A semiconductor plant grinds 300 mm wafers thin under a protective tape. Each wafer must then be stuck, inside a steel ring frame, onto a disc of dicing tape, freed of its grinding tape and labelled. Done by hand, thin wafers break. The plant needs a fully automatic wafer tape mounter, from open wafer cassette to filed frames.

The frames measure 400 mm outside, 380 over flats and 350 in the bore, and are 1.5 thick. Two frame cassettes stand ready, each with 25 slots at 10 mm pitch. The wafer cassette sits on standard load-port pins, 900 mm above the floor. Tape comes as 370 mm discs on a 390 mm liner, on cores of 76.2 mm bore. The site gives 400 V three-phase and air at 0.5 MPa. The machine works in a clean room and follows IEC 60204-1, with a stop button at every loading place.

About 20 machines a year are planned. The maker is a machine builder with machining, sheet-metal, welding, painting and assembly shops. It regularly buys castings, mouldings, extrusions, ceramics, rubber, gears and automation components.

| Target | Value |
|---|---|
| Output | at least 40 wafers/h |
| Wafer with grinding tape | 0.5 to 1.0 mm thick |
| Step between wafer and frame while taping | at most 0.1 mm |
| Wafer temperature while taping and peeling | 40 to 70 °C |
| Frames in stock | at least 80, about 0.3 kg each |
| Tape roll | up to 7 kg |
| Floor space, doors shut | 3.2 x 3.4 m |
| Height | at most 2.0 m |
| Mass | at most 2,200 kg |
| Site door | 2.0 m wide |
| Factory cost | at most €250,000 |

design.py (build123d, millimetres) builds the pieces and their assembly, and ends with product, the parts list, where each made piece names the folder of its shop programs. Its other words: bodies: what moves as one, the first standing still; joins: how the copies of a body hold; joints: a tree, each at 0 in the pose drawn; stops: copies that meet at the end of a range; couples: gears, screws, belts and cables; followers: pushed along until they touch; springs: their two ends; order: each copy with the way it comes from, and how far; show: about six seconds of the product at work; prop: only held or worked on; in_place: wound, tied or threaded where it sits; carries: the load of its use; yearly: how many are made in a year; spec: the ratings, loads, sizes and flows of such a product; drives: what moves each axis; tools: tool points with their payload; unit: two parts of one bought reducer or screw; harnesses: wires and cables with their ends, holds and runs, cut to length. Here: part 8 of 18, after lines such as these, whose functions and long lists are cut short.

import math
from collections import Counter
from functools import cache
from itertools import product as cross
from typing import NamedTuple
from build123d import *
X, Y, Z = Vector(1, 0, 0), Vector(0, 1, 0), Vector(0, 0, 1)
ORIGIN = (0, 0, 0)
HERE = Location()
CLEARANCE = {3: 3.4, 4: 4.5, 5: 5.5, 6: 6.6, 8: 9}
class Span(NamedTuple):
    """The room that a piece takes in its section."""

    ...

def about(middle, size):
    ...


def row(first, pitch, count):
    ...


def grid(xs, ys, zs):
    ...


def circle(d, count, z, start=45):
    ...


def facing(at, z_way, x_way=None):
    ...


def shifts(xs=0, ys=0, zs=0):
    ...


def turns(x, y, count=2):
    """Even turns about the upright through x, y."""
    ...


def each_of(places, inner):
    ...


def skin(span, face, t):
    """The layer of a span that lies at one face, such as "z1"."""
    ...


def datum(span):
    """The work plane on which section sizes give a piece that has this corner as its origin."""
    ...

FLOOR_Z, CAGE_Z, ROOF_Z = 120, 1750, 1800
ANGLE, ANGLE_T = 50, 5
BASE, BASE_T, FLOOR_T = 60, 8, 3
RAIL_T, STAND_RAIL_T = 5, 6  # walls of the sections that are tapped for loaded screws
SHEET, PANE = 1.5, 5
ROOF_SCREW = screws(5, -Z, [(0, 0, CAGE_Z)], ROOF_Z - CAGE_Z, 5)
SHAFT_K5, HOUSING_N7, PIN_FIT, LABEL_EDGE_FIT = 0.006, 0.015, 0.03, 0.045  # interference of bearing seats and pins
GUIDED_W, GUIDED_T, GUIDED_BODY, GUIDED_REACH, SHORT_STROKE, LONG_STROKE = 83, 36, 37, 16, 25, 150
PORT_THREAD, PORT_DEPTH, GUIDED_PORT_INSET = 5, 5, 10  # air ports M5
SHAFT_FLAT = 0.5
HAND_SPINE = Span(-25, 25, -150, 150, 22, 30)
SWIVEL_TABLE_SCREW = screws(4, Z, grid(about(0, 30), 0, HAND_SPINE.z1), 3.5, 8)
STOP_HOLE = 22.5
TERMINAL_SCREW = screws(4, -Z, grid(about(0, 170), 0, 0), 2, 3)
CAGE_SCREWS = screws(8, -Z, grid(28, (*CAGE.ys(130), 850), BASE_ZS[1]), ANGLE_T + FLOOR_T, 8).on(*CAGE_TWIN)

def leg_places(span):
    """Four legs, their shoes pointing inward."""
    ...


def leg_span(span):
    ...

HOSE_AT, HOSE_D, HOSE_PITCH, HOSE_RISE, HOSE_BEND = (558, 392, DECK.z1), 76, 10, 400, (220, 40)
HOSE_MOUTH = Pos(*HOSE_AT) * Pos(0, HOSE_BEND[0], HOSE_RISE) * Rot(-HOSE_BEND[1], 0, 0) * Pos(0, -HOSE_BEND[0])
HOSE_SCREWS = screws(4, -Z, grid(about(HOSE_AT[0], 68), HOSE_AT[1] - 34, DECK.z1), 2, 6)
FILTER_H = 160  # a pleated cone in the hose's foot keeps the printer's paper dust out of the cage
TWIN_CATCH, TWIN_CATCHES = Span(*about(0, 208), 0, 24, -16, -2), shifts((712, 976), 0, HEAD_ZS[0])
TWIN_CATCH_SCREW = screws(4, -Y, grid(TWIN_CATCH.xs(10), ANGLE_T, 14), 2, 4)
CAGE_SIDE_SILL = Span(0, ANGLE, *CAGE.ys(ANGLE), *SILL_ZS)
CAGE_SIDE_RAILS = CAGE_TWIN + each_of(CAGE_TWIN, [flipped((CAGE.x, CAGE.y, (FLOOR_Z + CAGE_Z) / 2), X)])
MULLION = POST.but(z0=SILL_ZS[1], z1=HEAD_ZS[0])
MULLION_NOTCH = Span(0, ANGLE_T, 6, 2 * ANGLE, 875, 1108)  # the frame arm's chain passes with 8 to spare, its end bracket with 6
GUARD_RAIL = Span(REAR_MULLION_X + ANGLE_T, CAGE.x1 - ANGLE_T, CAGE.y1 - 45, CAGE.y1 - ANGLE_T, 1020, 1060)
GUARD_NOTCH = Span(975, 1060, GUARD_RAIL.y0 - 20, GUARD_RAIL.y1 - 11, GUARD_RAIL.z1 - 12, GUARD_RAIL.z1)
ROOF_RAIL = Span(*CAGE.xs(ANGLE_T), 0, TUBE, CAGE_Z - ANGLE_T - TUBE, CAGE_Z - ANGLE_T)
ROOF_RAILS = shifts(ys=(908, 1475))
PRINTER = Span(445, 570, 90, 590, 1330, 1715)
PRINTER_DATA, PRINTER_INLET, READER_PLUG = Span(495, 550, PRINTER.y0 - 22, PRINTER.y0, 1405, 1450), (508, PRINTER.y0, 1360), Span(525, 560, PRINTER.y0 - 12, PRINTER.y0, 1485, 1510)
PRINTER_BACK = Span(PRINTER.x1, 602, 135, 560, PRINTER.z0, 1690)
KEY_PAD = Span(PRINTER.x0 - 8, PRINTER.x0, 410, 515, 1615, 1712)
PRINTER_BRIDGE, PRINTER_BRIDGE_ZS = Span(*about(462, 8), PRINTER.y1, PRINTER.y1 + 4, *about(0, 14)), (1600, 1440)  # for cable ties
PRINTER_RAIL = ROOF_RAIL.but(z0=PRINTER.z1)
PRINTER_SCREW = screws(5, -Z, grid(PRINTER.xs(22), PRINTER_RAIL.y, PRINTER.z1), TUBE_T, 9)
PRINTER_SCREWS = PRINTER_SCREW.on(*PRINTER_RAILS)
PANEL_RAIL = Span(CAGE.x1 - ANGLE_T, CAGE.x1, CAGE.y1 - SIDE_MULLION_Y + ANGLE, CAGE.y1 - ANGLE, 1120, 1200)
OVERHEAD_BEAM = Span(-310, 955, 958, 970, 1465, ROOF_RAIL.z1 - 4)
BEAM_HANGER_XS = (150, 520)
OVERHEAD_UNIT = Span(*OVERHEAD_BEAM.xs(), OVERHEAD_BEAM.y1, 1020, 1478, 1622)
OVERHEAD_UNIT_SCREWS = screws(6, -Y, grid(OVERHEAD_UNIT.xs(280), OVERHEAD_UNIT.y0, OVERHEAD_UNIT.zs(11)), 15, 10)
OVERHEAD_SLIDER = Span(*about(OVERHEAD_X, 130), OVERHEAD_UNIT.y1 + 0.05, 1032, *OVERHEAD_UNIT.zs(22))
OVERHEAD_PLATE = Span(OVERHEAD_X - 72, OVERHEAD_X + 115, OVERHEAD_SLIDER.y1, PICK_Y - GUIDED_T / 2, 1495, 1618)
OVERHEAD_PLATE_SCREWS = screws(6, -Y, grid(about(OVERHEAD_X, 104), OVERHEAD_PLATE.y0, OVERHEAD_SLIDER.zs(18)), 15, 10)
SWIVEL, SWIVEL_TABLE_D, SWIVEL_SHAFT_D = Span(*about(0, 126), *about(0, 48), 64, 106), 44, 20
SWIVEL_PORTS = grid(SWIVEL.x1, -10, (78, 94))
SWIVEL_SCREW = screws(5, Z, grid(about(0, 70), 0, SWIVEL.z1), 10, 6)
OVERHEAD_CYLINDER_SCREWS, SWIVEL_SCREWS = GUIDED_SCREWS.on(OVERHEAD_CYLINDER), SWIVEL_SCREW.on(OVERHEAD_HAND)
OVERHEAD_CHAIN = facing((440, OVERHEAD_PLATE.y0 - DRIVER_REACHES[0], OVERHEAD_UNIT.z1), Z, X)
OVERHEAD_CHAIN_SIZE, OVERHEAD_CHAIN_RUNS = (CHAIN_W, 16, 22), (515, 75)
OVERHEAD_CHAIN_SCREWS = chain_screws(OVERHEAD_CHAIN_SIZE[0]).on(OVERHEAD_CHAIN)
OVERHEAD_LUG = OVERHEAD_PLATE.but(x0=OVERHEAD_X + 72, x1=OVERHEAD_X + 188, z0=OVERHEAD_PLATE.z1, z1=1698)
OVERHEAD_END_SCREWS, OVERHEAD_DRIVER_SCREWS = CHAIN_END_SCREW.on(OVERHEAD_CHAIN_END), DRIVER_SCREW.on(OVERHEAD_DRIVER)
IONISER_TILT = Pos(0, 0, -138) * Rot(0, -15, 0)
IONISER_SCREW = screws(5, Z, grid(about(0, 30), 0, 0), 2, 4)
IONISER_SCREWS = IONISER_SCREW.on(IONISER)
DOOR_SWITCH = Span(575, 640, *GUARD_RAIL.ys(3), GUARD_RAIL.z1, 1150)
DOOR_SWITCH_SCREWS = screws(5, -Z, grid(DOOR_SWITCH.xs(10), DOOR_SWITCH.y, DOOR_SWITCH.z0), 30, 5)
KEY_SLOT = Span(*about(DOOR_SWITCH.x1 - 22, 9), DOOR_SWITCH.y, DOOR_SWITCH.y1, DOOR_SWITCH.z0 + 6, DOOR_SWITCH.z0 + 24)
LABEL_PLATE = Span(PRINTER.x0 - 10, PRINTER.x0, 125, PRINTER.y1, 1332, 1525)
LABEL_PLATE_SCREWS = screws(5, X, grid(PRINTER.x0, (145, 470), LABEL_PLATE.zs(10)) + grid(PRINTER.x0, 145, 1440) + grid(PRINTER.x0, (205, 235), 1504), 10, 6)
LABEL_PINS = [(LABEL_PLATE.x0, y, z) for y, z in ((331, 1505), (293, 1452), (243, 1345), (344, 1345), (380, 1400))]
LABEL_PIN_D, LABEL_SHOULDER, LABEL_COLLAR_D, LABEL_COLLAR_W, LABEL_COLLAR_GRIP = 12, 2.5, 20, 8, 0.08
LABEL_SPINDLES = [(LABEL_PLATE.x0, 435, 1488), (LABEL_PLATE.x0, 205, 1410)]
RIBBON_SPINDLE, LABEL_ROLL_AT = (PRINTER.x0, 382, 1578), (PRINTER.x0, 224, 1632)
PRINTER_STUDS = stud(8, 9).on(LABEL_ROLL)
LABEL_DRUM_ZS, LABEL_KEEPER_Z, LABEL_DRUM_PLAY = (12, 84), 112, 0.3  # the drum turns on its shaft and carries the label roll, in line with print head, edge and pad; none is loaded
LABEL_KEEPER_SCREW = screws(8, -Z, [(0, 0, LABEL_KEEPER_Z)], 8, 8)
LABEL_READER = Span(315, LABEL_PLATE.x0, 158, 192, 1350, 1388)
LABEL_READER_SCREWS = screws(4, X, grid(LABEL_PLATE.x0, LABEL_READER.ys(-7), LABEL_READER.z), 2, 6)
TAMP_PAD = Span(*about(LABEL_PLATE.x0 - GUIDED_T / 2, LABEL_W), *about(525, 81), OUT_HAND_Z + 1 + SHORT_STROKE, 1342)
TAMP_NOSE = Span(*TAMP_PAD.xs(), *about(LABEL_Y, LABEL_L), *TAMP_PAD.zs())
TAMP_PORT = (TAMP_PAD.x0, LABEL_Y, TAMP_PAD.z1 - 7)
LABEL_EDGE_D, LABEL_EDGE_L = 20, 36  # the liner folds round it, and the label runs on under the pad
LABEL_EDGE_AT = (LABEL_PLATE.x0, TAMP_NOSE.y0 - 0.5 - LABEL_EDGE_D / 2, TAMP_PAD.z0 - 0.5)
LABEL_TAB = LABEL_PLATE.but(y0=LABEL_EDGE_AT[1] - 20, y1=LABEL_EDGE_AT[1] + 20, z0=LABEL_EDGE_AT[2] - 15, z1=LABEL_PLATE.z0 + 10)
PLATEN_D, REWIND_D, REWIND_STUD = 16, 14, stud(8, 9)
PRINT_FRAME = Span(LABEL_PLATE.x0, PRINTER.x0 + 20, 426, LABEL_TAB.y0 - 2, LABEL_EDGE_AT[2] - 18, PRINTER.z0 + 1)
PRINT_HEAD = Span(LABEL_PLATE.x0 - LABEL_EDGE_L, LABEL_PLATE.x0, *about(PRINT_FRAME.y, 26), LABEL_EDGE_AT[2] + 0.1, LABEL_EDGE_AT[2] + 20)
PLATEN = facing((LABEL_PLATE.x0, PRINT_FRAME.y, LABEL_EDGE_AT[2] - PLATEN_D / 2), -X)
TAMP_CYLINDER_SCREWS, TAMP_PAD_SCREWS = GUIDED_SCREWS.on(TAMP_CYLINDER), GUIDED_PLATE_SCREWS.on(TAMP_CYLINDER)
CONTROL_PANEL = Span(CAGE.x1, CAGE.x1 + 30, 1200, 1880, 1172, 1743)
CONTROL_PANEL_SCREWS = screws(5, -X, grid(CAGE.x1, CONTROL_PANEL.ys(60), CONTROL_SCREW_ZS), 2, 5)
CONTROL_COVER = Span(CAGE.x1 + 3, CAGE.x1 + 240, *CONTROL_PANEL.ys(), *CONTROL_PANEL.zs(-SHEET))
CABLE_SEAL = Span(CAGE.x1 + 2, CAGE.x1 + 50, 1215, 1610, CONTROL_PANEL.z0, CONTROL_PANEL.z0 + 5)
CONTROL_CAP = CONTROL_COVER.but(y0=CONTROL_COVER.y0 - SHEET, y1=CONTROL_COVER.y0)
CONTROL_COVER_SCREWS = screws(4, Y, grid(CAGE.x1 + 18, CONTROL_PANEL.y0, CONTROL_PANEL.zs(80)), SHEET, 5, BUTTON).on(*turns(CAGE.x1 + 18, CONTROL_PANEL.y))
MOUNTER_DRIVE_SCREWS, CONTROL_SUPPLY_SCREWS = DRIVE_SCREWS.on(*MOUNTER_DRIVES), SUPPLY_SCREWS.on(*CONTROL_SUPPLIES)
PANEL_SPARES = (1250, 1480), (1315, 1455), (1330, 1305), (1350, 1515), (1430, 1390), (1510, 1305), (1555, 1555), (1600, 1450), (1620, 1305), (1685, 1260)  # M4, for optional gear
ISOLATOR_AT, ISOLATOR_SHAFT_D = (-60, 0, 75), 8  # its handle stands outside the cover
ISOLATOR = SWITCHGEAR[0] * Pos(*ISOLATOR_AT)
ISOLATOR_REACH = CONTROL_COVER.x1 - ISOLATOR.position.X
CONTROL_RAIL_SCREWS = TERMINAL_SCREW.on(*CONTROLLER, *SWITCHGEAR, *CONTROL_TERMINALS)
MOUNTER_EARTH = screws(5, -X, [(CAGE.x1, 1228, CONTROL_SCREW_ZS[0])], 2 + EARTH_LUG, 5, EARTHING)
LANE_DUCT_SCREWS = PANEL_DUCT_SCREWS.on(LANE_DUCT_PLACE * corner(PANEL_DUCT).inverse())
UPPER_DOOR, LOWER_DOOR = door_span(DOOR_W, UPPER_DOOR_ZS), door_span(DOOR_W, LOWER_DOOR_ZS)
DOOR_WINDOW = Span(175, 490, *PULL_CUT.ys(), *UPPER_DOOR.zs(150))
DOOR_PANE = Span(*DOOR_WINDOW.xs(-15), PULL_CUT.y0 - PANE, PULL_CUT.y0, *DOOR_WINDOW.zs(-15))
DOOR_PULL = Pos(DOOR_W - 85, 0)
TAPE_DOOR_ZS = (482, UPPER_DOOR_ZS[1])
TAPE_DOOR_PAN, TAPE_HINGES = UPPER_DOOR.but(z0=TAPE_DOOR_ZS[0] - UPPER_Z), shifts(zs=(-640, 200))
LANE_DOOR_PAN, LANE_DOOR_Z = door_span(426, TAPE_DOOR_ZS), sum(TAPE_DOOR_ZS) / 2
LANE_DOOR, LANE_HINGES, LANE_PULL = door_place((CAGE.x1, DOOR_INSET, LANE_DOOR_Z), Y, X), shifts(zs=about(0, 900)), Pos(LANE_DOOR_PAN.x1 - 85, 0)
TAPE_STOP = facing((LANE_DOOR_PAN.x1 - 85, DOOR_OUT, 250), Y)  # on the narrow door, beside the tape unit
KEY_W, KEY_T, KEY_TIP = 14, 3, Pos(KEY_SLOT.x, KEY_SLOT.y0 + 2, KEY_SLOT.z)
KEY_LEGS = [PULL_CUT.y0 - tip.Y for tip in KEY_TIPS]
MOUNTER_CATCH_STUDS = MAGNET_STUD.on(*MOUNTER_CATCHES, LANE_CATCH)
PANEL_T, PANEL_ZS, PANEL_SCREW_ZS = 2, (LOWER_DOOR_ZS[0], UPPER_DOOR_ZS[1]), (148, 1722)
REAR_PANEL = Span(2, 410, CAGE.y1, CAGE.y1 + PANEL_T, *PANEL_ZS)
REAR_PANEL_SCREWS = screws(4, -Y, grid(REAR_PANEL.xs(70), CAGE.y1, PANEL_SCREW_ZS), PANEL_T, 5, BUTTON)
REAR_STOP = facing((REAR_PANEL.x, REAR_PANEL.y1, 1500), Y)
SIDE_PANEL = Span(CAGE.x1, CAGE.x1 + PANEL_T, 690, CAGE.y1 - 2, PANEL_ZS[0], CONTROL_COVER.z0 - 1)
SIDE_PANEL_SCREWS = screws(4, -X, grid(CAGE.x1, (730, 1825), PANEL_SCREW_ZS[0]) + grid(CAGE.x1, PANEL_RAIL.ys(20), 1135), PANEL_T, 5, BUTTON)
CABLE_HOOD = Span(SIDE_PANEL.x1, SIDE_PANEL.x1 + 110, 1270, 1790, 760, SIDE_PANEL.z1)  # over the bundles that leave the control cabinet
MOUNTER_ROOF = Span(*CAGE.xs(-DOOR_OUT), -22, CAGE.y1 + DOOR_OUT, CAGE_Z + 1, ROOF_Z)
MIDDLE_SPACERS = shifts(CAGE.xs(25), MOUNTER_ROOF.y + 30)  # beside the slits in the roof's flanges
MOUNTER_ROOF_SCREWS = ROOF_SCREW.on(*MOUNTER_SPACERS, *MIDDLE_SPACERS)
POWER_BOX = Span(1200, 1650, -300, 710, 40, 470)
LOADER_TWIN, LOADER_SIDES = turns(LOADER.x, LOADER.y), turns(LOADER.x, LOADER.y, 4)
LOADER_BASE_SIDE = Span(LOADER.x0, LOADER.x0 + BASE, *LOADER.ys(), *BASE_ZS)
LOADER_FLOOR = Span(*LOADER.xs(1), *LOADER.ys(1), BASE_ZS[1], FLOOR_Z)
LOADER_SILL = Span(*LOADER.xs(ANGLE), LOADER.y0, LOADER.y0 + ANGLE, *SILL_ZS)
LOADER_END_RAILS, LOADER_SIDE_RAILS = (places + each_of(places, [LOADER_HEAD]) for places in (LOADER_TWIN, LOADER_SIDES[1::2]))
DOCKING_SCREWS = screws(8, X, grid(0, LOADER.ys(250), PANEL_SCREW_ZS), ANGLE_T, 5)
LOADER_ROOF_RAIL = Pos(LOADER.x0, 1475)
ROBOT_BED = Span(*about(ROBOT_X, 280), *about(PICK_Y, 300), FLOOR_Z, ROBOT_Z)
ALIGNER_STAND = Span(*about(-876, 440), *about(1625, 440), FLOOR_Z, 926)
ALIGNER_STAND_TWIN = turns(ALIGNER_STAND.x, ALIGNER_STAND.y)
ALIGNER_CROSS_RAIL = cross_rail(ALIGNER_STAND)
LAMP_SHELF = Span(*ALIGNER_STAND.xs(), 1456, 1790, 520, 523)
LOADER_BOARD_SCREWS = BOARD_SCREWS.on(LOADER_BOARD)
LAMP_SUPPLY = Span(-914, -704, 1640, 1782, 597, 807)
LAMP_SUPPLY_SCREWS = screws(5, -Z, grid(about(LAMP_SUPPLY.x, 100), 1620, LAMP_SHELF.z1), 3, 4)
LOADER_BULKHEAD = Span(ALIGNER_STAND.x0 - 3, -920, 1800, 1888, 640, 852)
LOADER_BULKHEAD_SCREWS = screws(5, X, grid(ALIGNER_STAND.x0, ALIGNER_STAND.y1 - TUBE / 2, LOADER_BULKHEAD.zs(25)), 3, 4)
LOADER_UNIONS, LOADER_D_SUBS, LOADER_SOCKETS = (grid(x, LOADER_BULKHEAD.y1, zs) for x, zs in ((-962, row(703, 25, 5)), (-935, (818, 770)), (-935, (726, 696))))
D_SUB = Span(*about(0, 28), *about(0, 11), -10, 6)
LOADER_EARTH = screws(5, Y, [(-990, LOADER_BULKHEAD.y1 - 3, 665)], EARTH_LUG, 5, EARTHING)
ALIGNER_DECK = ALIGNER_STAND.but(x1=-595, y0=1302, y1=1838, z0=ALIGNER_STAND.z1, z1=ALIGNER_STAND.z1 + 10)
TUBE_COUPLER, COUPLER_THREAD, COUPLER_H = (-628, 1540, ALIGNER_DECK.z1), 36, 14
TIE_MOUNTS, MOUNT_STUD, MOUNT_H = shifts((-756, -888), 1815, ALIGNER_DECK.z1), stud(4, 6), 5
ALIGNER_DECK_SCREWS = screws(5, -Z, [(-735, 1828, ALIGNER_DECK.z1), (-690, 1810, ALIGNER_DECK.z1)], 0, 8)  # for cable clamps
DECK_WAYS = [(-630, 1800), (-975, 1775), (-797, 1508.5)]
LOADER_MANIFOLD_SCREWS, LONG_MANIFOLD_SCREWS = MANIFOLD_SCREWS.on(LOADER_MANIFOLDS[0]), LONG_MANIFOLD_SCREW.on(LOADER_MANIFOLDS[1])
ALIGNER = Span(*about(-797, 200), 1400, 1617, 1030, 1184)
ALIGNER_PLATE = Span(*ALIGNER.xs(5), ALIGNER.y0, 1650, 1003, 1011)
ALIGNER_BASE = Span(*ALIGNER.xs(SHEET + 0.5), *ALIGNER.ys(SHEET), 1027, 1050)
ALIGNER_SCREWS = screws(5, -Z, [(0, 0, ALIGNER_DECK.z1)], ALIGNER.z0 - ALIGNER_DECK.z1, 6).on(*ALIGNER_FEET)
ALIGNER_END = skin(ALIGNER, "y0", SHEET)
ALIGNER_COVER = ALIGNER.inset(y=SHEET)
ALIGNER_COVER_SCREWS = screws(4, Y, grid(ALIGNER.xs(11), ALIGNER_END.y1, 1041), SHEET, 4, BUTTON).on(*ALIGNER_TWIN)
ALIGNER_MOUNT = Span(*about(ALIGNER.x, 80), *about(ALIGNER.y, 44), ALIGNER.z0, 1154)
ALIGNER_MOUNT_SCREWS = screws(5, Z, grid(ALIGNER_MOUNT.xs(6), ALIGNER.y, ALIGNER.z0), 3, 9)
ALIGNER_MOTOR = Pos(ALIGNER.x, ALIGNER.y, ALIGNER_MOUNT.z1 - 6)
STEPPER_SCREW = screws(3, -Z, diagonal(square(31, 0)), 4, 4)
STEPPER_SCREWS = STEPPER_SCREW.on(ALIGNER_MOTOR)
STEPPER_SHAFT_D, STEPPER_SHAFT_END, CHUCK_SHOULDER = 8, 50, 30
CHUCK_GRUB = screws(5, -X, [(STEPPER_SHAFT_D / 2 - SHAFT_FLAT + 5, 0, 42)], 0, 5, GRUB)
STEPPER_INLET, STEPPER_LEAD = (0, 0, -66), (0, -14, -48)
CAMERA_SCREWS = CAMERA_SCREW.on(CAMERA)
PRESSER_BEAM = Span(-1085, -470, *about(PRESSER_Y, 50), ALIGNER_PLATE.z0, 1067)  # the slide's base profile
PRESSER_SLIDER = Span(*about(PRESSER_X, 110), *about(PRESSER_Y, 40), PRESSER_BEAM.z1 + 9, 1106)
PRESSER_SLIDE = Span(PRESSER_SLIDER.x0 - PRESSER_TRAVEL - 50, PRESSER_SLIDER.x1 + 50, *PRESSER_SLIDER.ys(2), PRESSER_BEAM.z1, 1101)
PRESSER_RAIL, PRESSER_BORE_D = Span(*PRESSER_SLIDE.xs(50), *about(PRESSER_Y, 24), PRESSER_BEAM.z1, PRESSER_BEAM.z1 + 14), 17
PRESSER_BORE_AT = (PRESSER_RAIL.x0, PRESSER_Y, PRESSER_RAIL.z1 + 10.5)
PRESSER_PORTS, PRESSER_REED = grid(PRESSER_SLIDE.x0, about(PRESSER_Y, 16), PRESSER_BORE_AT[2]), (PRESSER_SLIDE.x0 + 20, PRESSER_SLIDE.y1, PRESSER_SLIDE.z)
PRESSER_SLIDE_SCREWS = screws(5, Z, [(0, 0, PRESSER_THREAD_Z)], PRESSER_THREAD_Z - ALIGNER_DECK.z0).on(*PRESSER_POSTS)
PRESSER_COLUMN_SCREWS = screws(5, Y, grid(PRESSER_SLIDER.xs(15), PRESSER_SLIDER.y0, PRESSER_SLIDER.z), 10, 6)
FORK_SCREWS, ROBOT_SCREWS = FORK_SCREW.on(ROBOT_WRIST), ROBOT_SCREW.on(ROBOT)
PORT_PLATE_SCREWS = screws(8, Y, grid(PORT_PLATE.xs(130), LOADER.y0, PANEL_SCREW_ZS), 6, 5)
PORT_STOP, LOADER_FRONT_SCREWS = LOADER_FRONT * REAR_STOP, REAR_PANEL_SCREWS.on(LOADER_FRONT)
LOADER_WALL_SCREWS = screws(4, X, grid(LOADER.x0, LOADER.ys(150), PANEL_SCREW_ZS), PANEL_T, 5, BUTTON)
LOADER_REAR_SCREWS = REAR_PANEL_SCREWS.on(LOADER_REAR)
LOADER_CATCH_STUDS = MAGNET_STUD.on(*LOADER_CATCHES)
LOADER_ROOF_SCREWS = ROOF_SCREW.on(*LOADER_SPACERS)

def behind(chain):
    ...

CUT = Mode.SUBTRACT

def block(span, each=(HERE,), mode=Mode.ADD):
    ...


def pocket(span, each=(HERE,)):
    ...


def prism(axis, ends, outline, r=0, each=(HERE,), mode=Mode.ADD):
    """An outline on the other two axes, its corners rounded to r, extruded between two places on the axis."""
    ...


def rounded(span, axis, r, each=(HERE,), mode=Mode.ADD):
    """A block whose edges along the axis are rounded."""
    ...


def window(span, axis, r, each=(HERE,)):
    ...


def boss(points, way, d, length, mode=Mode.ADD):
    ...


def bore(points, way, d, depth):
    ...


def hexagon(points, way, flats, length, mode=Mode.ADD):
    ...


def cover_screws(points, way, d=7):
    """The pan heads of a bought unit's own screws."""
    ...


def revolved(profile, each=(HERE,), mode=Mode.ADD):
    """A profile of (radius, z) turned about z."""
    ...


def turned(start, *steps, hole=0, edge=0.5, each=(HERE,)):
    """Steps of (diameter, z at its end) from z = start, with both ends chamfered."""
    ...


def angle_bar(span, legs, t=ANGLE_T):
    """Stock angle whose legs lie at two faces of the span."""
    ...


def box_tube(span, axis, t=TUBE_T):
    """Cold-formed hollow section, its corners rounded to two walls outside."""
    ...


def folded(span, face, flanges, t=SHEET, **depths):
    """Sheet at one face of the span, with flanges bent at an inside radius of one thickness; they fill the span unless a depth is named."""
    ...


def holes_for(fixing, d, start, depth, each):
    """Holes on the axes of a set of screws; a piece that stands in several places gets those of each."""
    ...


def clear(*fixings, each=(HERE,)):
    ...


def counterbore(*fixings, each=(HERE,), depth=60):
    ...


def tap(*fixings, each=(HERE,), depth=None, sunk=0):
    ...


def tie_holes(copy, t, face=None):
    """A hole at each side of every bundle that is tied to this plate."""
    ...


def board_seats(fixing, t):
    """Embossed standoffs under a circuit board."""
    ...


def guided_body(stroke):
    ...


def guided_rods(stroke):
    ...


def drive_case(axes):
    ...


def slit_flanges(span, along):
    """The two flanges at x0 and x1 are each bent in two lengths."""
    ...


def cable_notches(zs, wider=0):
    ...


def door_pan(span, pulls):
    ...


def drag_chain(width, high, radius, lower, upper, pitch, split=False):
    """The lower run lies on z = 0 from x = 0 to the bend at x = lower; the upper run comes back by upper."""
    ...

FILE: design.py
@cache
def make_cage_side_sill():
    with BuildPart(datum(CAGE_SIDE_SILL)) as part:
        angle_bar(CAGE_SIDE_SILL, "x0 z0")
        clear(CAGE_SCREWS)
        tap(MOUNTER_CATCH_STUDS, DOCKING_SCREWS, SIDE_PANEL_SCREWS, CONTROL_PANEL_SCREWS, ROOF_SCREW.on(*MIDDLE_SPACERS), each=CAGE_SIDE_RAILS)
    return part.part


@cache
def make_mullion():
    with BuildPart() as part:
        angle_bar(MULLION, "x0 y0")
    return part.part


@cache
def make_notched_mullion():
    with BuildPart() as part:
        angle_bar(MULLION, "x0 y0")
        window(MULLION_NOTCH, "x", 8)
    return part.part


@cache
def make_guard_rail():
    with BuildPart(datum(GUARD_RAIL)) as part:
        box_tube(GUARD_RAIL, "x", RAIL_T)
        window(GUARD_NOTCH, "z", 8)
        tap(DOOR_SWITCH_SCREWS)
    return part.part


@cache
def make_roof_rail():
    with BuildPart(datum(ROOF_RAIL)) as part:
        box_tube(ROOF_RAIL, "x", RAIL_T)
        tap(IONISER_SCREWS, each=ROOF_RAILS)
        tap(CAMERA_SCREWS, each=[LOADER_ROOF_RAIL])
    return part.part


@cache
def make_printer_rail():
    with BuildPart(datum(PRINTER_RAIL)) as part:
        box_tube(PRINTER_RAIL, "x")
        counterbore(PRINTER_SCREW)
    return part.part


@cache
def make_panel_rail():
    with BuildPart(datum(PANEL_RAIL)) as part:
        block(PANEL_RAIL)
        tap(CONTROL_PANEL_SCREWS, LANE_DUCT_SCREWS, MOUNTER_EARTH, SIDE_PANEL_SCREWS)
    return part.part


@cache
def make_overhead_beam():
    with BuildPart(datum(OVERHEAD_BEAM)) as part:
        b = OVERHEAD_BEAM
        rounded(b.but(z1=1630), "y", 4)
        rounded(Span(-50, 50, *b.ys(), b.z, b.z1), "y", 4, shifts(BEAM_HANGER_XS))
        tap(OVERHEAD_UNIT_SCREWS, depth=12)
    return part.part


@cache
def make_overhead_unit():
    with BuildPart(datum(OVERHEAD_UNIT)) as part:
        u = OVERHEAD_UNIT
        rounded(u, "x", 3)
        pocket(Span(*u.xs(10), u.y1 - 12, u.y1, *about(u.z, 4)), shifts(zs=(-8, 8)))
        pocket(Span(*about(0, 1), u.y1 - 1, u.y1, *u.zs()), shifts(u.xs(8)))  # joints of the end caps
        counterbore(OVERHEAD_UNIT_SCREWS)
        tap(OVERHEAD_CHAIN_SCREWS)
        tie_holes("Overhead unit-1", 5)
        pocket(Span(-2, 2, -7, 7, -5, -2), [Pos(behind(OVERHEAD_CHAIN))])  # way for the tie
    return part.part


@cache
def make_overhead_slider():
    with BuildPart(datum(OVERHEAD_SLIDER)) as part:
        s = OVERHEAD_SLIDER
        rounded(s, "y", 3)
        block(Span(*s.xs(), s.y0 - 11, s.y1, *about(s.z, 3.9)), shifts(zs=(-8, 8)))
        tap(OVERHEAD_PLATE_SCREWS)
    return part.part


@cache
def make_overhead_plate():
    with BuildPart(datum(OVERHEAD_PLATE)) as part:
        p, lug = OVERHEAD_PLATE, OVERHEAD_LUG
        prism("y", p.ys(), [(p.x0, p.z0), (p.x1, p.z0), (p.x1, p.z1), (lug.x1 - 20, p.z1), (lug.x1, p.z1 + 20), (lug.x1, lug.z1), (lug.x0, lug.z1), (lug.x0, p.z1), (p.x0, p.z1)], 6.5)
        counterbore(OVERHEAD_PLATE_SCREWS)
        tap(OVERHEAD_CYLINDER_SCREWS)
        counterbore(OVERHEAD_DRIVER_SCREWS)
        tie_holes("Overhead plate-1", p.size[1])
        bore(grid((826, 862), p.y1, 1560), -Y, 5, 12)  # spare M5
    return part.part


@cache
def make_long_cylinder():
    with BuildPart() as part:
        guided_body(LONG_STROKE)
    return part.part


@cache
def make_long_cylinder_rods():
    with BuildPart() as part:
        guided_rods(LONG_STROKE)
    return part.part


@cache
def make_swivel_unit():
    with BuildPart() as part:
        rounded(SWIVEL, "x", 2)
        pocket(Span(*SWIVEL.xs(), SWIVEL.y1 - 3, SWIVEL.y1, -2.5, 2.5), shifts(zs=(SWIVEL.z1 - 10, SWIVEL.z1 - 22)))  # switch grooves
        hexagon(grid(SWIVEL.x0, about(0, 24), SWIVEL.z), -X, 12, 5)  # end stops
        bore((0, 0, SWIVEL.z0), Z, SWIVEL_SHAFT_D + 0.1, 30)
        bore(SWIVEL_PORTS, -X, PORT_THREAD, PORT_DEPTH)
        counterbore(SWIVEL_SCREW)
    return part.part


@cache
def make_swivel_table():
    with BuildPart() as part:
        turned(HAND_SPINE.z1, (SWIVEL_TABLE_D, SWIVEL.z0 - 0.05), (SWIVEL_SHAFT_D, SWIVEL.z0 + 29))
        tap(SWIVEL_TABLE_SCREW)
    return part.part


@cache
def make_overhead_chain():
    with BuildPart() as part:
        drag_chain(*OVERHEAD_CHAIN_SIZE, *OVERHEAD_CHAIN_RUNS, 20)
        (width, high, radius), start = OVERHEAD_CHAIN_SIZE, OVERHEAD_CHAIN_RUNS[0] - OVERHEAD_CHAIN_RUNS[1]
        pocket(Span(start, start + 60, *about(0, width - 10), *about(2 * radius + high, high)))  # the last links are open
    return part.part


@cache
def make_ioniser():
    with BuildPart() as part:
        tilt, pivot = [IONISER_TILT], IONISER_TILT.position.Z
        prism("y", (-32, 32), [(-58, 40), (58, 40), (58, -30), (47, -56), (-47, -56), (-58, -30)], 5, tilt)
        pocket(Span(-60, 60, 31.2, 32, -28, -27), each_of(tilt, turns(0, 0)))  # joint of the two shells
        pocket(Span(-40, -34, -24, -1.5, -56, -50), each_of(tilt, shifts(row(0, 9.25, 9), (0, 25.5))))  # outlet
        block(Span(-25, 25, -34, 34, -2, 0))
        prism("y", (32, 34), [(-25, 0), (-25, -70), (-15, pivot), (15, pivot), (25, -70), (25, 0)], each=turns(0, 0))
        boss(grid(0, (-34, 32), pivot), Y, 30, 2)
        clear(IONISER_SCREW)
    return part.part


@cache
def make_door_switch():
    with BuildPart(datum(DOOR_SWITCH)) as part:
        s = DOOR_SWITCH
        rounded(s, "y", 4)
        pocket(KEY_SLOT)
        head = skin(s, "y1", 1).but(x0=s.x1 - 34, z1=s.z0 + 32)
        pocket(skin(head, "x0", 1))  # joint of the head
        pocket(skin(head, "z1", 1))
        bore([(s.x1 - 20, s.y1, s.z1 - 8), (s.x1 - 12, s.y1, head.z1 + 6), *grid(s.x0 + 20, s.y1, (*s.zs(8), s.z0 + 24))], -Y, 7, 2)  # cover screws
        counterbore(DOOR_SWITCH_SCREWS)
    return part.part


@cache
def make_door_key():
    with BuildPart() as part:
        long, short = KEY_LEGS
        prism("z", about(0, KEY_T), [(0, 0), (long, 0), (long, KEY_W), (KEY_W, KEY_W), (KEY_W, short), (0, short)], 2)
        bore([(long - KEY_W / 2, KEY_W / 2, -KEY_T / 2), (KEY_W / 2, short - KEY_W / 2, -KEY_T / 2)], Z, 6, KEY_T)  # for the switch's cam
    return part.part


@cache
def make_twin_catch():
    with BuildPart() as part:
        c = TWIN_CATCH
        rounded(c, "y", 2)
        block(Span(*c.xs(2), ANGLE_T, ANGLE_T + 2, c.z1, 22))
        pocket(Span(-12, 12, c.y0, c.y0 + 1.5, *c.zs(3)), shifts(c.xs(17)))  # pole pieces
        block(Span(-10, 10, c.y0, c.y0 + 1.5, *about(c.z, 1.5)), shifts(c.xs(17), 0, (-2, 2)))
        clear(TWIN_CATCH_SCREW)
    return part.part

# ---------------------------------------------------------------- Pieces. Mounter: label printer


@cache
def make_label_printer():
    with BuildPart(datum(PRINTER)) as part:
        p, k = PRINTER, KEY_PAD
        blank = Span(468, 490, p.y0 - 1, p.y0, 1404, 1444)
        rounded(p, "z", 4)
        rounded(PRINTER_BACK, "x", 4)  # drive cover
        rounded(PRINTER_BACK.but(y1=320, z0=1314), "x", 12)
        turned(0, (HOSE_D + 2, 10), (HOSE_D - 4, 80), each=[HOSE_MOUTH])  # outlet that sends the warm air below the deck
        bore(tuple(HOSE_MOUTH.position), Plane(HOSE_MOUTH).z_dir, HOSE_D - 7, 80)
        bore([(513 + x, p.y0, 1668 + z) for ring in range(1, 5) for x, z, _ in circle(15 * ring, 6 * ring, 0)], Y, 5.5, 3)  # fan grille
        rounded(PRINTER_DATA, "y", 4)
        hexagon(PRINTER_INLET, -Y, 44, 8)
        cover_screws(grid(PRINTER_INLET[0], p.y0 - 8, about(PRINTER_INLET[2], 40)), -Y, 5)
        block(READER_PLUG)
        block(PRINTER_BRIDGE, shifts(zs=PRINTER_BRIDGE_ZS))
        pocket(skin(PRINTER_BRIDGE, "y0", 2.5).inset(z=3), shifts(zs=PRINTER_BRIDGE_ZS))
        rounded(k, "x", 4)
        pocket(Span(k.x0, k.x0 + 2, *k.ys(16), k.z1 - 28, k.z1 - 10))  # display
        block(Span(k.x0 - 2, k.x0, -8, 8, -6, 6), shifts(0, row(k.y - 30, 30, 3), row(k.z0 + 16, 22, 2)))  # keys
        boss(grid(k.x0, row(k.y - 30, 30, 3), k.z0 + 56), -X, 4, 1)  # lamps
        block(Span(p.x0 - 3, p.x0, 160, 206, 1530, 1610))  # roll guide
        block(Span(p.x0 - 6, p.x0, 165, 206, 1610, 1668))
        bore((p.x0, 139, 1623), X, 26, 20)
        cover_screws([(p.x0, y, z) for y, z in ((107, 1477), (107, 1598), (146, 1598), (206, 1698), (314, 1698), (342, 1598))], -X)
        rounded(blank, "y", 2)  # blanking plate
        cover_screws(grid(blank.x, blank.y0, blank.zs(7)), -Y, 5)
        boss((508, p.y0, 1472), -Y, 18, 8)  # fuse holder
        hexagon((blank.x, p.y0, 1472), -Y, 12, 4)  # jack
        bore((blank.x, p.y0 - 4, 1472), Y, 5, 10)
        pocket(skin(p, "y0", 1).but(x0=p.x1 - 8, x1=p.x1 - 7))  # joint of the cover
        tap(PRINTER_STUDS, PRINTER_SCREWS, LABEL_PLATE_SCREWS)
        block(PRINT_FRAME)
        rounded(PRINT_HEAD, "x", 4)
        turned(-1, (8, 1), (PLATEN_D, LABEL_EDGE_L), each=[PLATEN])
        bore([*LABEL_SPINDLES, RIBBON_SPINDLE], X, REWIND_D + 0.1, 41)
    return part.part


@cache
def make_rewind_shaft():
    with BuildPart() as part:
        turned(-40, (REWIND_D, 0))
        tap(REWIND_STUD)
    return part.part


@cache
def make_label_plate():
    with BuildPart(datum(LABEL_PLATE)) as part:
        rounded(LABEL_PLATE, "x", 5)
        rounded(LABEL_TAB, "x", 5)
        bore(LABEL_EDGE_AT, X, 10, 10)
        bore(LABEL_PINS, X, 8, 10)
        bore(LABEL_SPINDLES, X, REWIND_D + 2, 10)
        clear(LABEL_PLATE_SCREWS)
        tap(LABEL_READER_SCREWS, TAMP_CYLINDER_SCREWS, depth=10)
    return part.part


@cache
def make_label_guide_pin():
    with BuildPart() as part:
        turned(-9, (8, 0), (LABEL_COLLAR_D, LABEL_SHOULDER), (LABEL_PIN_D, 130))
    return part.part


@cache
def make_label_collar():
    with BuildPart() as part:
        turned(0, (LABEL_COLLAR_D + 6, LABEL_COLLAR_W), hole=LABEL_PIN_D - LABEL_COLLAR_GRIP)
    return part.part


@cache
def make_label_edge():
    with BuildPart() as part:
        r = LABEL_EDGE_D / 2
        turned(-10, (10 + LABEL_EDGE_FIT, 0), (LABEL_EDGE_D, LABEL_EDGE_L))
        pocket(Span(0, r, -r, r, 3, LABEL_EDGE_L))
    return part.part


def make_label_spindle():
    with BuildPart() as part:
        turned(-9, (8, 0), (REWIND_D, 0.5), (45, 2.5), (24, 95), (28, 115), (20, 122), (24, 138))
    return part.part


@cache
def make_label_roll_shaft():
    with BuildPart() as part:
        turned(-9, (8, -2), (6, 0), (32, LABEL_DRUM_ZS[0] - LABEL_DRUM_PLAY), (15.85, LABEL_KEEPER_Z))
        tap(LABEL_KEEPER_SCREW)
    return part.part


@cache
def make_label_sleeve():
    with BuildPart() as part:
        turned(LABEL_DRUM_ZS[0], (88, LABEL_DRUM_ZS[1]), (22, LABEL_KEEPER_Z - LABEL_DRUM_PLAY), hole=16)
    return part.part


@cache
def make_label_keeper():
    with BuildPart() as part:
        rounded(Span(-82, 82, -18, 18, LABEL_KEEPER_Z, LABEL_KEEPER_Z + 8), "z", 2)
        clear(LABEL_KEEPER_SCREW)
    return part.part


@cache
def make_label_reader():
    with BuildPart(datum(LABEL_READER)) as part:
        r = LABEL_READER
        rounded(r.but(x1=r.x0 + 45), "x", 4)
        block(r.inset(y=7, z=9))
        block(Span(r.x1 - 2, r.x1, *r.ys(-13), *r.zs(6)))
        clear(LABEL_READER_SCREWS)
    return part.part


@cache
def make_label_pad():
    with BuildPart(datum(TAMP_PAD)) as part:
        n = TAMP_NOSE
        rounded(skin(TAMP_PAD, "z1", TAMP_PAD_SCREWS.grip), "z", 3)
        block(n)
        clear(TAMP_PAD_SCREWS)
        window(Span(*n.xs(3), *n.ys(1.5), n.z0, n.z0 + 0.5), "z", 2)  # the vacuum holds the label on the rim of this recess
        bore((n.x, n.y, n.z0), Z, 4.2, TAMP_PORT[2] + 2 - n.z0)
        bore(TAMP_PORT, X, 3, 15)
        bore(TAMP_PORT, X, PORT_THREAD, 8)
    return part.part


@cache
def make_exhaust_hose():
    with BuildPart() as part:
        radius, angle = HOSE_BEND
        ribs = [(HOSE_D / 2 - 2 * (k % 2), k * HOSE_PITCH / 2) for k in range(2 * HOSE_RISE // HOSE_PITCH + 1)]
        revolved([(HOSE_D / 2 - 3, 0), *ribs, (HOSE_D / 2 - 3, HOSE_RISE)])
        with BuildSketch(Plane.XY.offset(HOSE_RISE)):
            Circle(HOSE_D / 2 - 1.5)
            Circle(HOSE_D / 2 - 3.5, mode=CUT)
        revolve(axis=Axis((0, radius, HOSE_RISE), -X), revolution_arc=angle)
        turned(-2.5, (HOSE_D + 2, 2.5), hole=HOSE_D - 5, edge=0, each=shifts(zs=(255, 365)))  # bands
        step = math.degrees(HOSE_PITCH / radius)
        bend = [Pos(0, radius, HOSE_RISE) * Rot(-turn, 0, 0) * Pos(0, -radius) for turn in row(step, step, int(angle / step) - 1)]
        revolved([(HOSE_D / 2 - 2.5, -3.5), (HOSE_D / 2, 0), (HOSE_D / 2 - 2.5, 3.5)], bend)
        rounded(Span(-41, 41, -41, 41, 0, 2), "z", 4)
        bore(ORIGIN, Z, HOSE_D - 6, 2)
        clear(HOSE_SCREWS, each=[Pos(*HOSE_AT)])
        revolved([(HOSE_D / 2 - 6, 0), (HOSE_D / 2 - 2, 0), (HOSE_D / 2 - 2, 2), (HOSE_D / 2 - 4, 2), (8, FILTER_H), (0, FILTER_H), (0, FILTER_H - 2), (6, FILTER_H - 2)])
    return part.part


# ---------------------------------------------------------------- Pieces. Mounter: control cabinet, doors and roof


@cache
def make_control_panel():
    with BuildPart(datum(CONTROL_PANEL)) as part:
        folded(CONTROL_PANEL, "x0", "y0 y1", 2)
        clear(CONTROL_PANEL_SCREWS, MOUNTER_EARTH)
        tap(CONTROL_COVER_SCREWS, MOUNTER_DRIVE_SCREWS, CONTROL_SUPPLY_SCREWS, CONTROL_RAIL_SCREWS)
        tie_holes("Control panel-1", 2)
        bore([(CONTROL_PANEL.x0, y, z) for y, z in PANEL_SPARES], X, 4, 2)
    return part.part


@cache
def make_triple_servo_drive():
    with BuildPart() as part:
        drive_case(3)
    return part.part


@cache
def make_controller():
    with BuildPart() as part:
        block(Span(-90, 90, -17.5, 17.5, 0, 2))
        block(Span(-78, 78, -48, 48, 2, 12))
        rounded(Span(-78, -48, -50, 50, 12, 95), "z", 1.5, shifts(row(0, 31.5, 5)))
        clear(TERMINAL_SCREW)
    return part.part


@cache
def make_switchgear():
    with BuildPart() as part:
        block(Span(-90, 90, -17.5, 17.5, 0, 2))
        block(Span(-78, -42, -42, 42, 2, 52), shifts(row(0, 39, 4)))
        block(Span(-78, -42, -22, 22, 52, 75), shifts(row(0, 39, 4)))
        clear(TERMINAL_SCREW)
        bore(ISOLATOR_AT, -Z, ISOLATOR_SHAFT_D + 0.1, 30)
    return part.part


@cache
def make_isolator_handle():
    with BuildPart() as part:
        z = ISOLATOR_REACH + 1
        turned(-30, (ISOLATOR_SHAFT_D, z), (56, z + 10), edge=1)
        rounded(Span(-7, 7, -30, 30, z + 9, z + 32), "z", 5)
    return part.part


@cache
def make_control_cover():
    with BuildPart(datum(CONTROL_COVER)) as part:
        folded(CONTROL_COVER, "x1", "z0 z1")
        cable_notches((CONTROL_COVER.z0, CABLE_SEAL.z0), 3)
        bore(tuple(ISOLATOR.position), X, ISOLATOR_SHAFT_D + 1, ISOLATOR_REACH)
    return part.part


@cache
def make_cable_seal():
    with BuildPart(datum(CABLE_SEAL)) as part:
        block(CABLE_SEAL)
        cable_notches(CABLE_SEAL.zs())
    return part.part


@cache
def make_control_cover_cap():
    with BuildPart(datum(CONTROL_CAP)) as part:
        c = CONTROL_CAP
        rounded(c, "y", 3)
        window(Span(*c.xs(60), *c.ys(), c.z0 + 120, c.z0 + 124), "y", 1.5, shifts(zs=row(0, 25, 14)))  # vents
        clear(CONTROL_COVER_SCREWS)
    return part.part


@cache
def make_upper_door():
    with BuildPart() as part:
        door_pan(UPPER_DOOR, [DOOR_PULL])
        window(DOOR_WINDOW, "y", 5)
    return part.part


@cache
def make_tape_door():
    with BuildPart() as part:
        door_pan(TAPE_DOOR_PAN, [DOOR_PULL])
        window(DOOR_WINDOW, "y", 5)
    return part.part


@cache
def make_lane_door():
    with BuildPart() as part:
        door_pan(LANE_DOOR_PAN, [LANE_PULL])
        bore(tuple(TAPE_STOP.position), -Y, STOP_HOLE, SHEET)
    return part.part


@cache
def make_lower_door():
    with BuildPart() as part:
        door_pan(LOWER_DOOR, [DOOR_PULL])
    return part.part


@cache
def make_door_pane():
    with BuildPart() as part:
        rounded(DOOR_PANE, "y", 5)
    return part.part


@cache
def make_rear_panel():
    with BuildPart(datum(REAR_PANEL)) as part:
        rounded(REAR_PANEL, "y", 2)
        bore(tuple(REAR_STOP.position), -Y, STOP_HOLE, PANEL_T)
        clear(REAR_PANEL_SCREWS)
    return part.part


@cache
def make_side_panel():
    with BuildPart(datum(SIDE_PANEL)) as part:
        block(SIDE_PANEL)
        pocket(SIDE_PANEL.but(y1=PANEL_RAIL.y0 - 4, z0=TAPE_DOOR_ZS[0] - 4))
        pocket(Span(*SIDE_PANEL.xs(), *CABLE_HOOD.ys(12), CABLE_HOOD.z0 + 12, SIDE_PANEL.z1))
        clear(SIDE_PANEL_SCREWS)
        bore([tuple(seat.position) for seat in LANE_DUCT_SCREWS.seats[1:]], X, 6, ANGLE_T + PANEL_T)  # for the tip of a duct screw
    return part.part


@cache
def make_cable_hood():
    with BuildPart(datum(CABLE_HOOD)) as part:
        folded(CABLE_HOOD, "x1", "y0 y1 z0")
    return part.part


@cache
def make_mounter_roof():
    with BuildPart(datum(MOUNTER_ROOF)) as part:
        folded(MOUNTER_ROOF, "z1", "x0 x1 y0 y1", y0=14)
        clear(MOUNTER_ROOF_SCREWS)
        slit_flanges(MOUNTER_ROOF, "y")
    return part.part


@cache
def make_transformer_box():
    with BuildPart(datum(POWER_BOX)) as part:
        p = POWER_BOX
        rounded(p, "y", 4)
        pocket(skin(p, "x0", 2).but(y0=p.y, y1=p.y + 3))  # joint of the two covers
        pocket(skin(p, "z1", 2).but(y0=p.y, y1=p.y + 3))
        boss(grid(p.xs(50), p.ys(60), 0), Z, 50, p.z0)
    return part.part


# ---------------------------------------------------------------- Pieces. Wafer loader, in the mounter's axes


@cache
def make_loader_base_side():
    with BuildPart(datum(LOADER_BASE_SIDE)) as part:
        angle_bar(LOADER_BASE_SIDE, "x0 z1", BASE_T)
    return part.part


@cache
def make_loader_floor():
    with BuildPart(datum(LOADER_FLOOR)) as part:
        block(LOADER_FLOOR)
        tie_holes("Loader floor-1", FLOOR_T)
    return part.part


@cache
def make_robot_bed():
    with BuildPart(datum(ROBOT_BED)) as part:
        rounded(ROBOT_BED, "z", 5)
        tap(ROBOT_SCREWS, depth=ROBOT_BED.size[2])
    return part.part


@cache
def make_aligner_stand_leg():
    with BuildPart() as part:
        box_tube(leg_span(ALIGNER_STAND).but(z0=FLOOR_Z), "z")
        tap(LOADER_BULKHEAD_SCREWS, each=leg_places(ALIGNER_STAND)[1:2])
    return part.part


@cache
def make_aligner_stand_cross_rail():
    with BuildPart(datum(ALIGNER_CROSS_RAIL)) as part:
        box_tube(ALIGNER_CROSS_RAIL, "x")
        holes_for(ALIGNER_SCREWS, 7, 0, 20, ALIGNER_STAND_TWIN)  # for the tips of the screws
    return part.part


@cache
def make_lamp_shelf():
    with BuildPart(datum(LAMP_SHELF)) as part:
        block(LAMP_SHELF)
        tap(LAMP_SUPPLY_SCREWS)
        board_seats(LOADER_BOARD_SCREWS, 3)
        tie_holes("Lamp shelf-1", 3)
    return part.part


@cache
def make_aligner_deck():
    with BuildPart(datum(ALIGNER_DECK)) as part:
        rounded(ALIGNER_DECK, "z", 3)
        tap(LOADER_MANIFOLD_SCREWS, LONG_MANIFOLD_SCREWS, ALIGNER_SCREWS, depth=10)
        clear(PRESSER_SLIDE_SCREWS)
        bore(TUBE_COUPLER, -Z, COUPLER_THREAD, 10)
        bore([(x, y, ALIGNER_DECK.z0) for x, y in DECK_WAYS], Z, 30, 10)
        tie_holes("Aligner deck-1", 10)
        tap(ALIGNER_DECK_SCREWS, MOUNT_STUD.on(*TIE_MOUNTS), depth=10)
    return part.part


@cache
def make_tie_mount():
    with BuildPart() as part:
        rounded(Span(*about(0, 22), *about(0, 16), 0, MOUNT_H), "z", 3)
        pocket(Span(*about(0, 8), *about(0, 16), 1, 3.5))
        boss(ORIGIN, -Z, MOUNT_STUD.d, MOUNT_STUD.length)
    return part.part


@cache
def make_tube_coupler():
    with BuildPart() as part:
        turned(-20, (COUPLER_THREAD, 0), (46, COUPLER_H))
        bore(circle(26, 10, -20) + circle(10, 4, -20), Z, 6, 8)
    return part.part


@cache
def make_loader_sill():
    with BuildPart(datum(LOADER_SILL)) as part:
        angle_bar(LOADER_SILL, "y0 z0")
        tap(PORT_PLATE_SCREWS, LOADER_ROOF_SCREWS, LOADER_REAR_SCREWS, LOADER_FRONT_SCREWS, LOADER_CATCH_STUDS, each=LOADER_END_RAILS)
        clear(DOCKING_SCREWS, each=LOADER_SIDES[1:2])
        tap(LOADER_WALL_SCREWS, each=LOADER_SIDES[3:])
    return part.part


@cache
def make_lamp_supply():
    with BuildPart(datum(LAMP_SUPPLY)) as part:
        s = LAMP_SUPPLY
        rounded(s, "x", 2)
        pocket(Span(-0.5, 0.5, s.y1 - 2, s.y1, *s.zs()), shifts(s.xs(2)))  # joints of the cover
        cover_screws(grid(s.xs(20), s.ys(18), s.z1), Z)
        block(Span(*about(s.x, 150), 1605, s.y1, LAMP_SHELF.z1, LAMP_SHELF.z1 + 3))
        block(Span(*about(s.x, 150), s.y0 + 5, s.y0 + 8, LAMP_SHELF.z1, s.z0), shifts(ys=(0, 125)))
        block(Span(*about(s.x, 150), s.y0 + 133, s.y0 + 135, LAMP_SHELF.z1, s.z0 - 42))  # the two halves of the foot overlap, and are set in slots
        window(Span(*about(0, 5), s.y0 + 130, s.y0 + 133, s.z0 - 40, s.z0 - 22), "y", 2, shifts(about(s.x, 90)))
        cover_screws(grid(about(s.x, 90), s.y0 + 135, s.z0 - 52), Y)
        clear(LAMP_SUPPLY_SCREWS)
    return part.part


@cache
def make_loader_bulkhead():
    with BuildPart(datum(LOADER_BULKHEAD)) as part:
        folded(LOADER_BULKHEAD, "y1", "x0", 3)
        bore(LOADER_UNIONS, -Y, 14, 3)
        bore(LOADER_SOCKETS, -Y, 16, 3)
        window(D_SUB.inset(x=-0.1, y=-0.1), "z", 1.5, [facing(point, Y, Z) for point in LOADER_D_SUBS])
        clear(LOADER_BULKHEAD_SCREWS)
        tap(LOADER_EARTH)
    return part.part


@cache
def make_signal_socket():
    with BuildPart() as part:
        rounded(D_SUB, "z", 2)
        rounded(Span(*about(0, 39), *about(0, 13), 0, 1), "z", 1)
        hexagon(grid(about(0, 33.3), 0, 0), Z, 4.8, D_SUB.z1)
        prism("y", (-2, 2), [(D_SUB.x0 - 0.6, -3), (D_SUB.x0 + 1, -8), (D_SUB.x1 - 1, -8), (D_SUB.x1 + 0.6, -3)])  # barbs
        window(D_SUB.inset(x=1.5, y=1.5).but(z0=D_SUB.z1 - 1), "z", 1)
        bore(grid(row(-9.6, 2.74, 8), 1.4, D_SUB.z1) + grid(row(-8.2, 2.74, 7), -1.4, D_SUB.z1), -Z, 1.2, 5)
    return part.part


@cache
def make_supply_socket():
    with BuildPart() as part:
        turned(-12, (16, 0), (18, 12))
        hexagon(ORIGIN, Z, 20, 3)
        bore((0, 0, 12), -Z, 14, 8)
    return part.part


@cache
def make_aligner_pillar():
    with BuildPart() as part:
        turned(ALIGNER_DECK.z1, (16, ALIGNER_PLATE.z0), hole=CLEARANCE[ALIGNER_SCREWS.d])
    return part.part


@cache
def make_aligner_plate():
    with BuildPart(datum(ALIGNER_PLATE)) as part:
        rounded(ALIGNER_PLATE, "z", 3)
        clear(ALIGNER_SCREWS)
        bore((ALIGNER.x, ALIGNER.y, ALIGNER_PLATE.z0), Z, 30, 8)  # cable and vacuum way
    return part.part


@cache
def make_aligner_spacer():
    with BuildPart() as part:
        turned(ALIGNER_PLATE.z1, (14, ALIGNER_PLATE.z1 + 6), (10, ALIGNER_BASE.z0 - 5), (14, ALIGNER_BASE.z0), hole=CLEARANCE[ALIGNER_SCREWS.d])
    return part.part


@cache
def make_aligner_mount():
    with BuildPart(datum(ALIGNER_MOUNT)) as part:
        m = ALIGNER_MOUNT
        block(m)
        window(Span(*m.xs(12), *m.ys(), m.z0 - 10, ALIGNER_MOTOR.position.Z), "y", 6)
        bore(tuple(ALIGNER_MOTOR.position), Z, 22, 6)
        counterbore(STEPPER_SCREWS)
        tap(ALIGNER_MOUNT_SCREWS)
    return part.part


@cache
def make_aligner_motor():
    with BuildPart() as part:
        rounded(Span(-21, 21, -21, 21, -48, 0), "z", 4)
        boss(ORIGIN, Z, 22, 2)
        turned(STEPPER_INLET[2], (10, -60), (18, -47))  # rotary vacuum inlet
        bore((0, 0, 2), -Z, STEPPER_SHAFT_D + 0.1, 59)
        bore(STEPPER_INLET, Z, 4, 10)
        tap(STEPPER_SCREW)
    return part.part


@cache
def make_aligner_motor_shaft():
    with BuildPart() as part:
        r = STEPPER_SHAFT_D / 2
        turned(-56, (STEPPER_SHAFT_D, STEPPER_SHAFT_END), hole=3, edge=0.3)
        pocket(Span(r - SHAFT_FLAT, r, -r, r, 38, 46))
    return part.part


@cache
def make_aligner_base():
    with BuildPart(datum(ALIGNER_BASE)) as part:
        folded(ALIGNER_BASE, "z0", "y0 y1", 3)
        bore((ALIGNER.x, ALIGNER.y, ALIGNER.z0), -Z, 30, 3)  # cable and vacuum way
        clear(ALIGNER_SCREWS, ALIGNER_MOUNT_SCREWS)
        tap(ALIGNER_COVER_SCREWS, depth=3)
    return part.part


@cache
def make_aligner_cover():
    with BuildPart(datum(ALIGNER_COVER)) as part:
        folded(ALIGNER_COVER, "z1", "x0 x1")
        bore((ALIGNER.x, ALIGNER.y, ALIGNER.z1), -Z, 34, SHEET)
    return part.part


@cache
def make_aligner_cover_end():
    with BuildPart(datum(ALIGNER_END)) as part:
        rounded(ALIGNER_END, "y", 4)
        clear(ALIGNER_COVER_SCREWS)
    return part.part


@cache
def make_aligner_chuck():
    with BuildPart() as part:
        turned(CHUCK_SHOULDER, (30, 49), (80, 55), hole=3)
        bore((0, 0, CHUCK_SHOULDER), Z, STEPPER_SHAFT_D, STEPPER_SHAFT_END - CHUCK_SHOULDER)
        holes_for(CHUCK_GRUB, CHUCK_GRUB.d, -10, 17, [HERE])
        for r in row(12, 8, 4):  # narrow vacuum grooves in a flat face
            revolved([(r - 1, 54.5), (r + 1, 54.5), (r + 1, 55), (r - 1, 55)], mode=CUT)
        pocket(Span(-36, 36, -1, 1, 54.5, 55))
    return part.part


@cache
def make_presser_slide():
    with BuildPart(datum(PRESSER_SLIDE)) as part:
        s = PRESSER_SLIDE
        block(s)
        pocket(Span(*PRESSER_RAIL.xs(), *s.ys(), s.z0 + 7, s.z1))
        block(PRESSER_RAIL)
        boss(PRESSER_BORE_AT, X, PRESSER_BORE_D, PRESSER_RAIL.size[0])
        bore(PRESSER_PORTS, X, PORT_THREAD, PORT_DEPTH)
        rounded(PRESSER_BEAM, "x", 2)
        pocket(skin(PRESSER_BEAM, "y1", 4).but(z0=-3, z1=3), shifts(zs=PRESSER_BEAM.zs(9)))  # slots
        clear(PRESSER_SLIDE_SCREWS)
        tap(PRESSER_SLIDE_SCREWS)
    return part.part


@cache
def make_presser_slider():
    with BuildPart(datum(PRESSER_SLIDER)) as part:
        s = PRESSER_SLIDER
        dog = Span(s.x0 + 26, s.x0 + 34, s.y1, PRESSER_BEAM.y1 + 4, s.z0 - 30, s.z0 + 14)
        block(s)
        pocket(PRESSER_RAIL.inset(0, -0.05, -0.05))
        bore(PRESSER_BORE_AT, X, PRESSER_BORE_D + 0.1, PRESSER_RAIL.size[0])
        angle_bar(dog, "y1 z1", 1.5)  # switch dog
        tap(PRESSER_COLUMN_SCREWS)
    return part.part
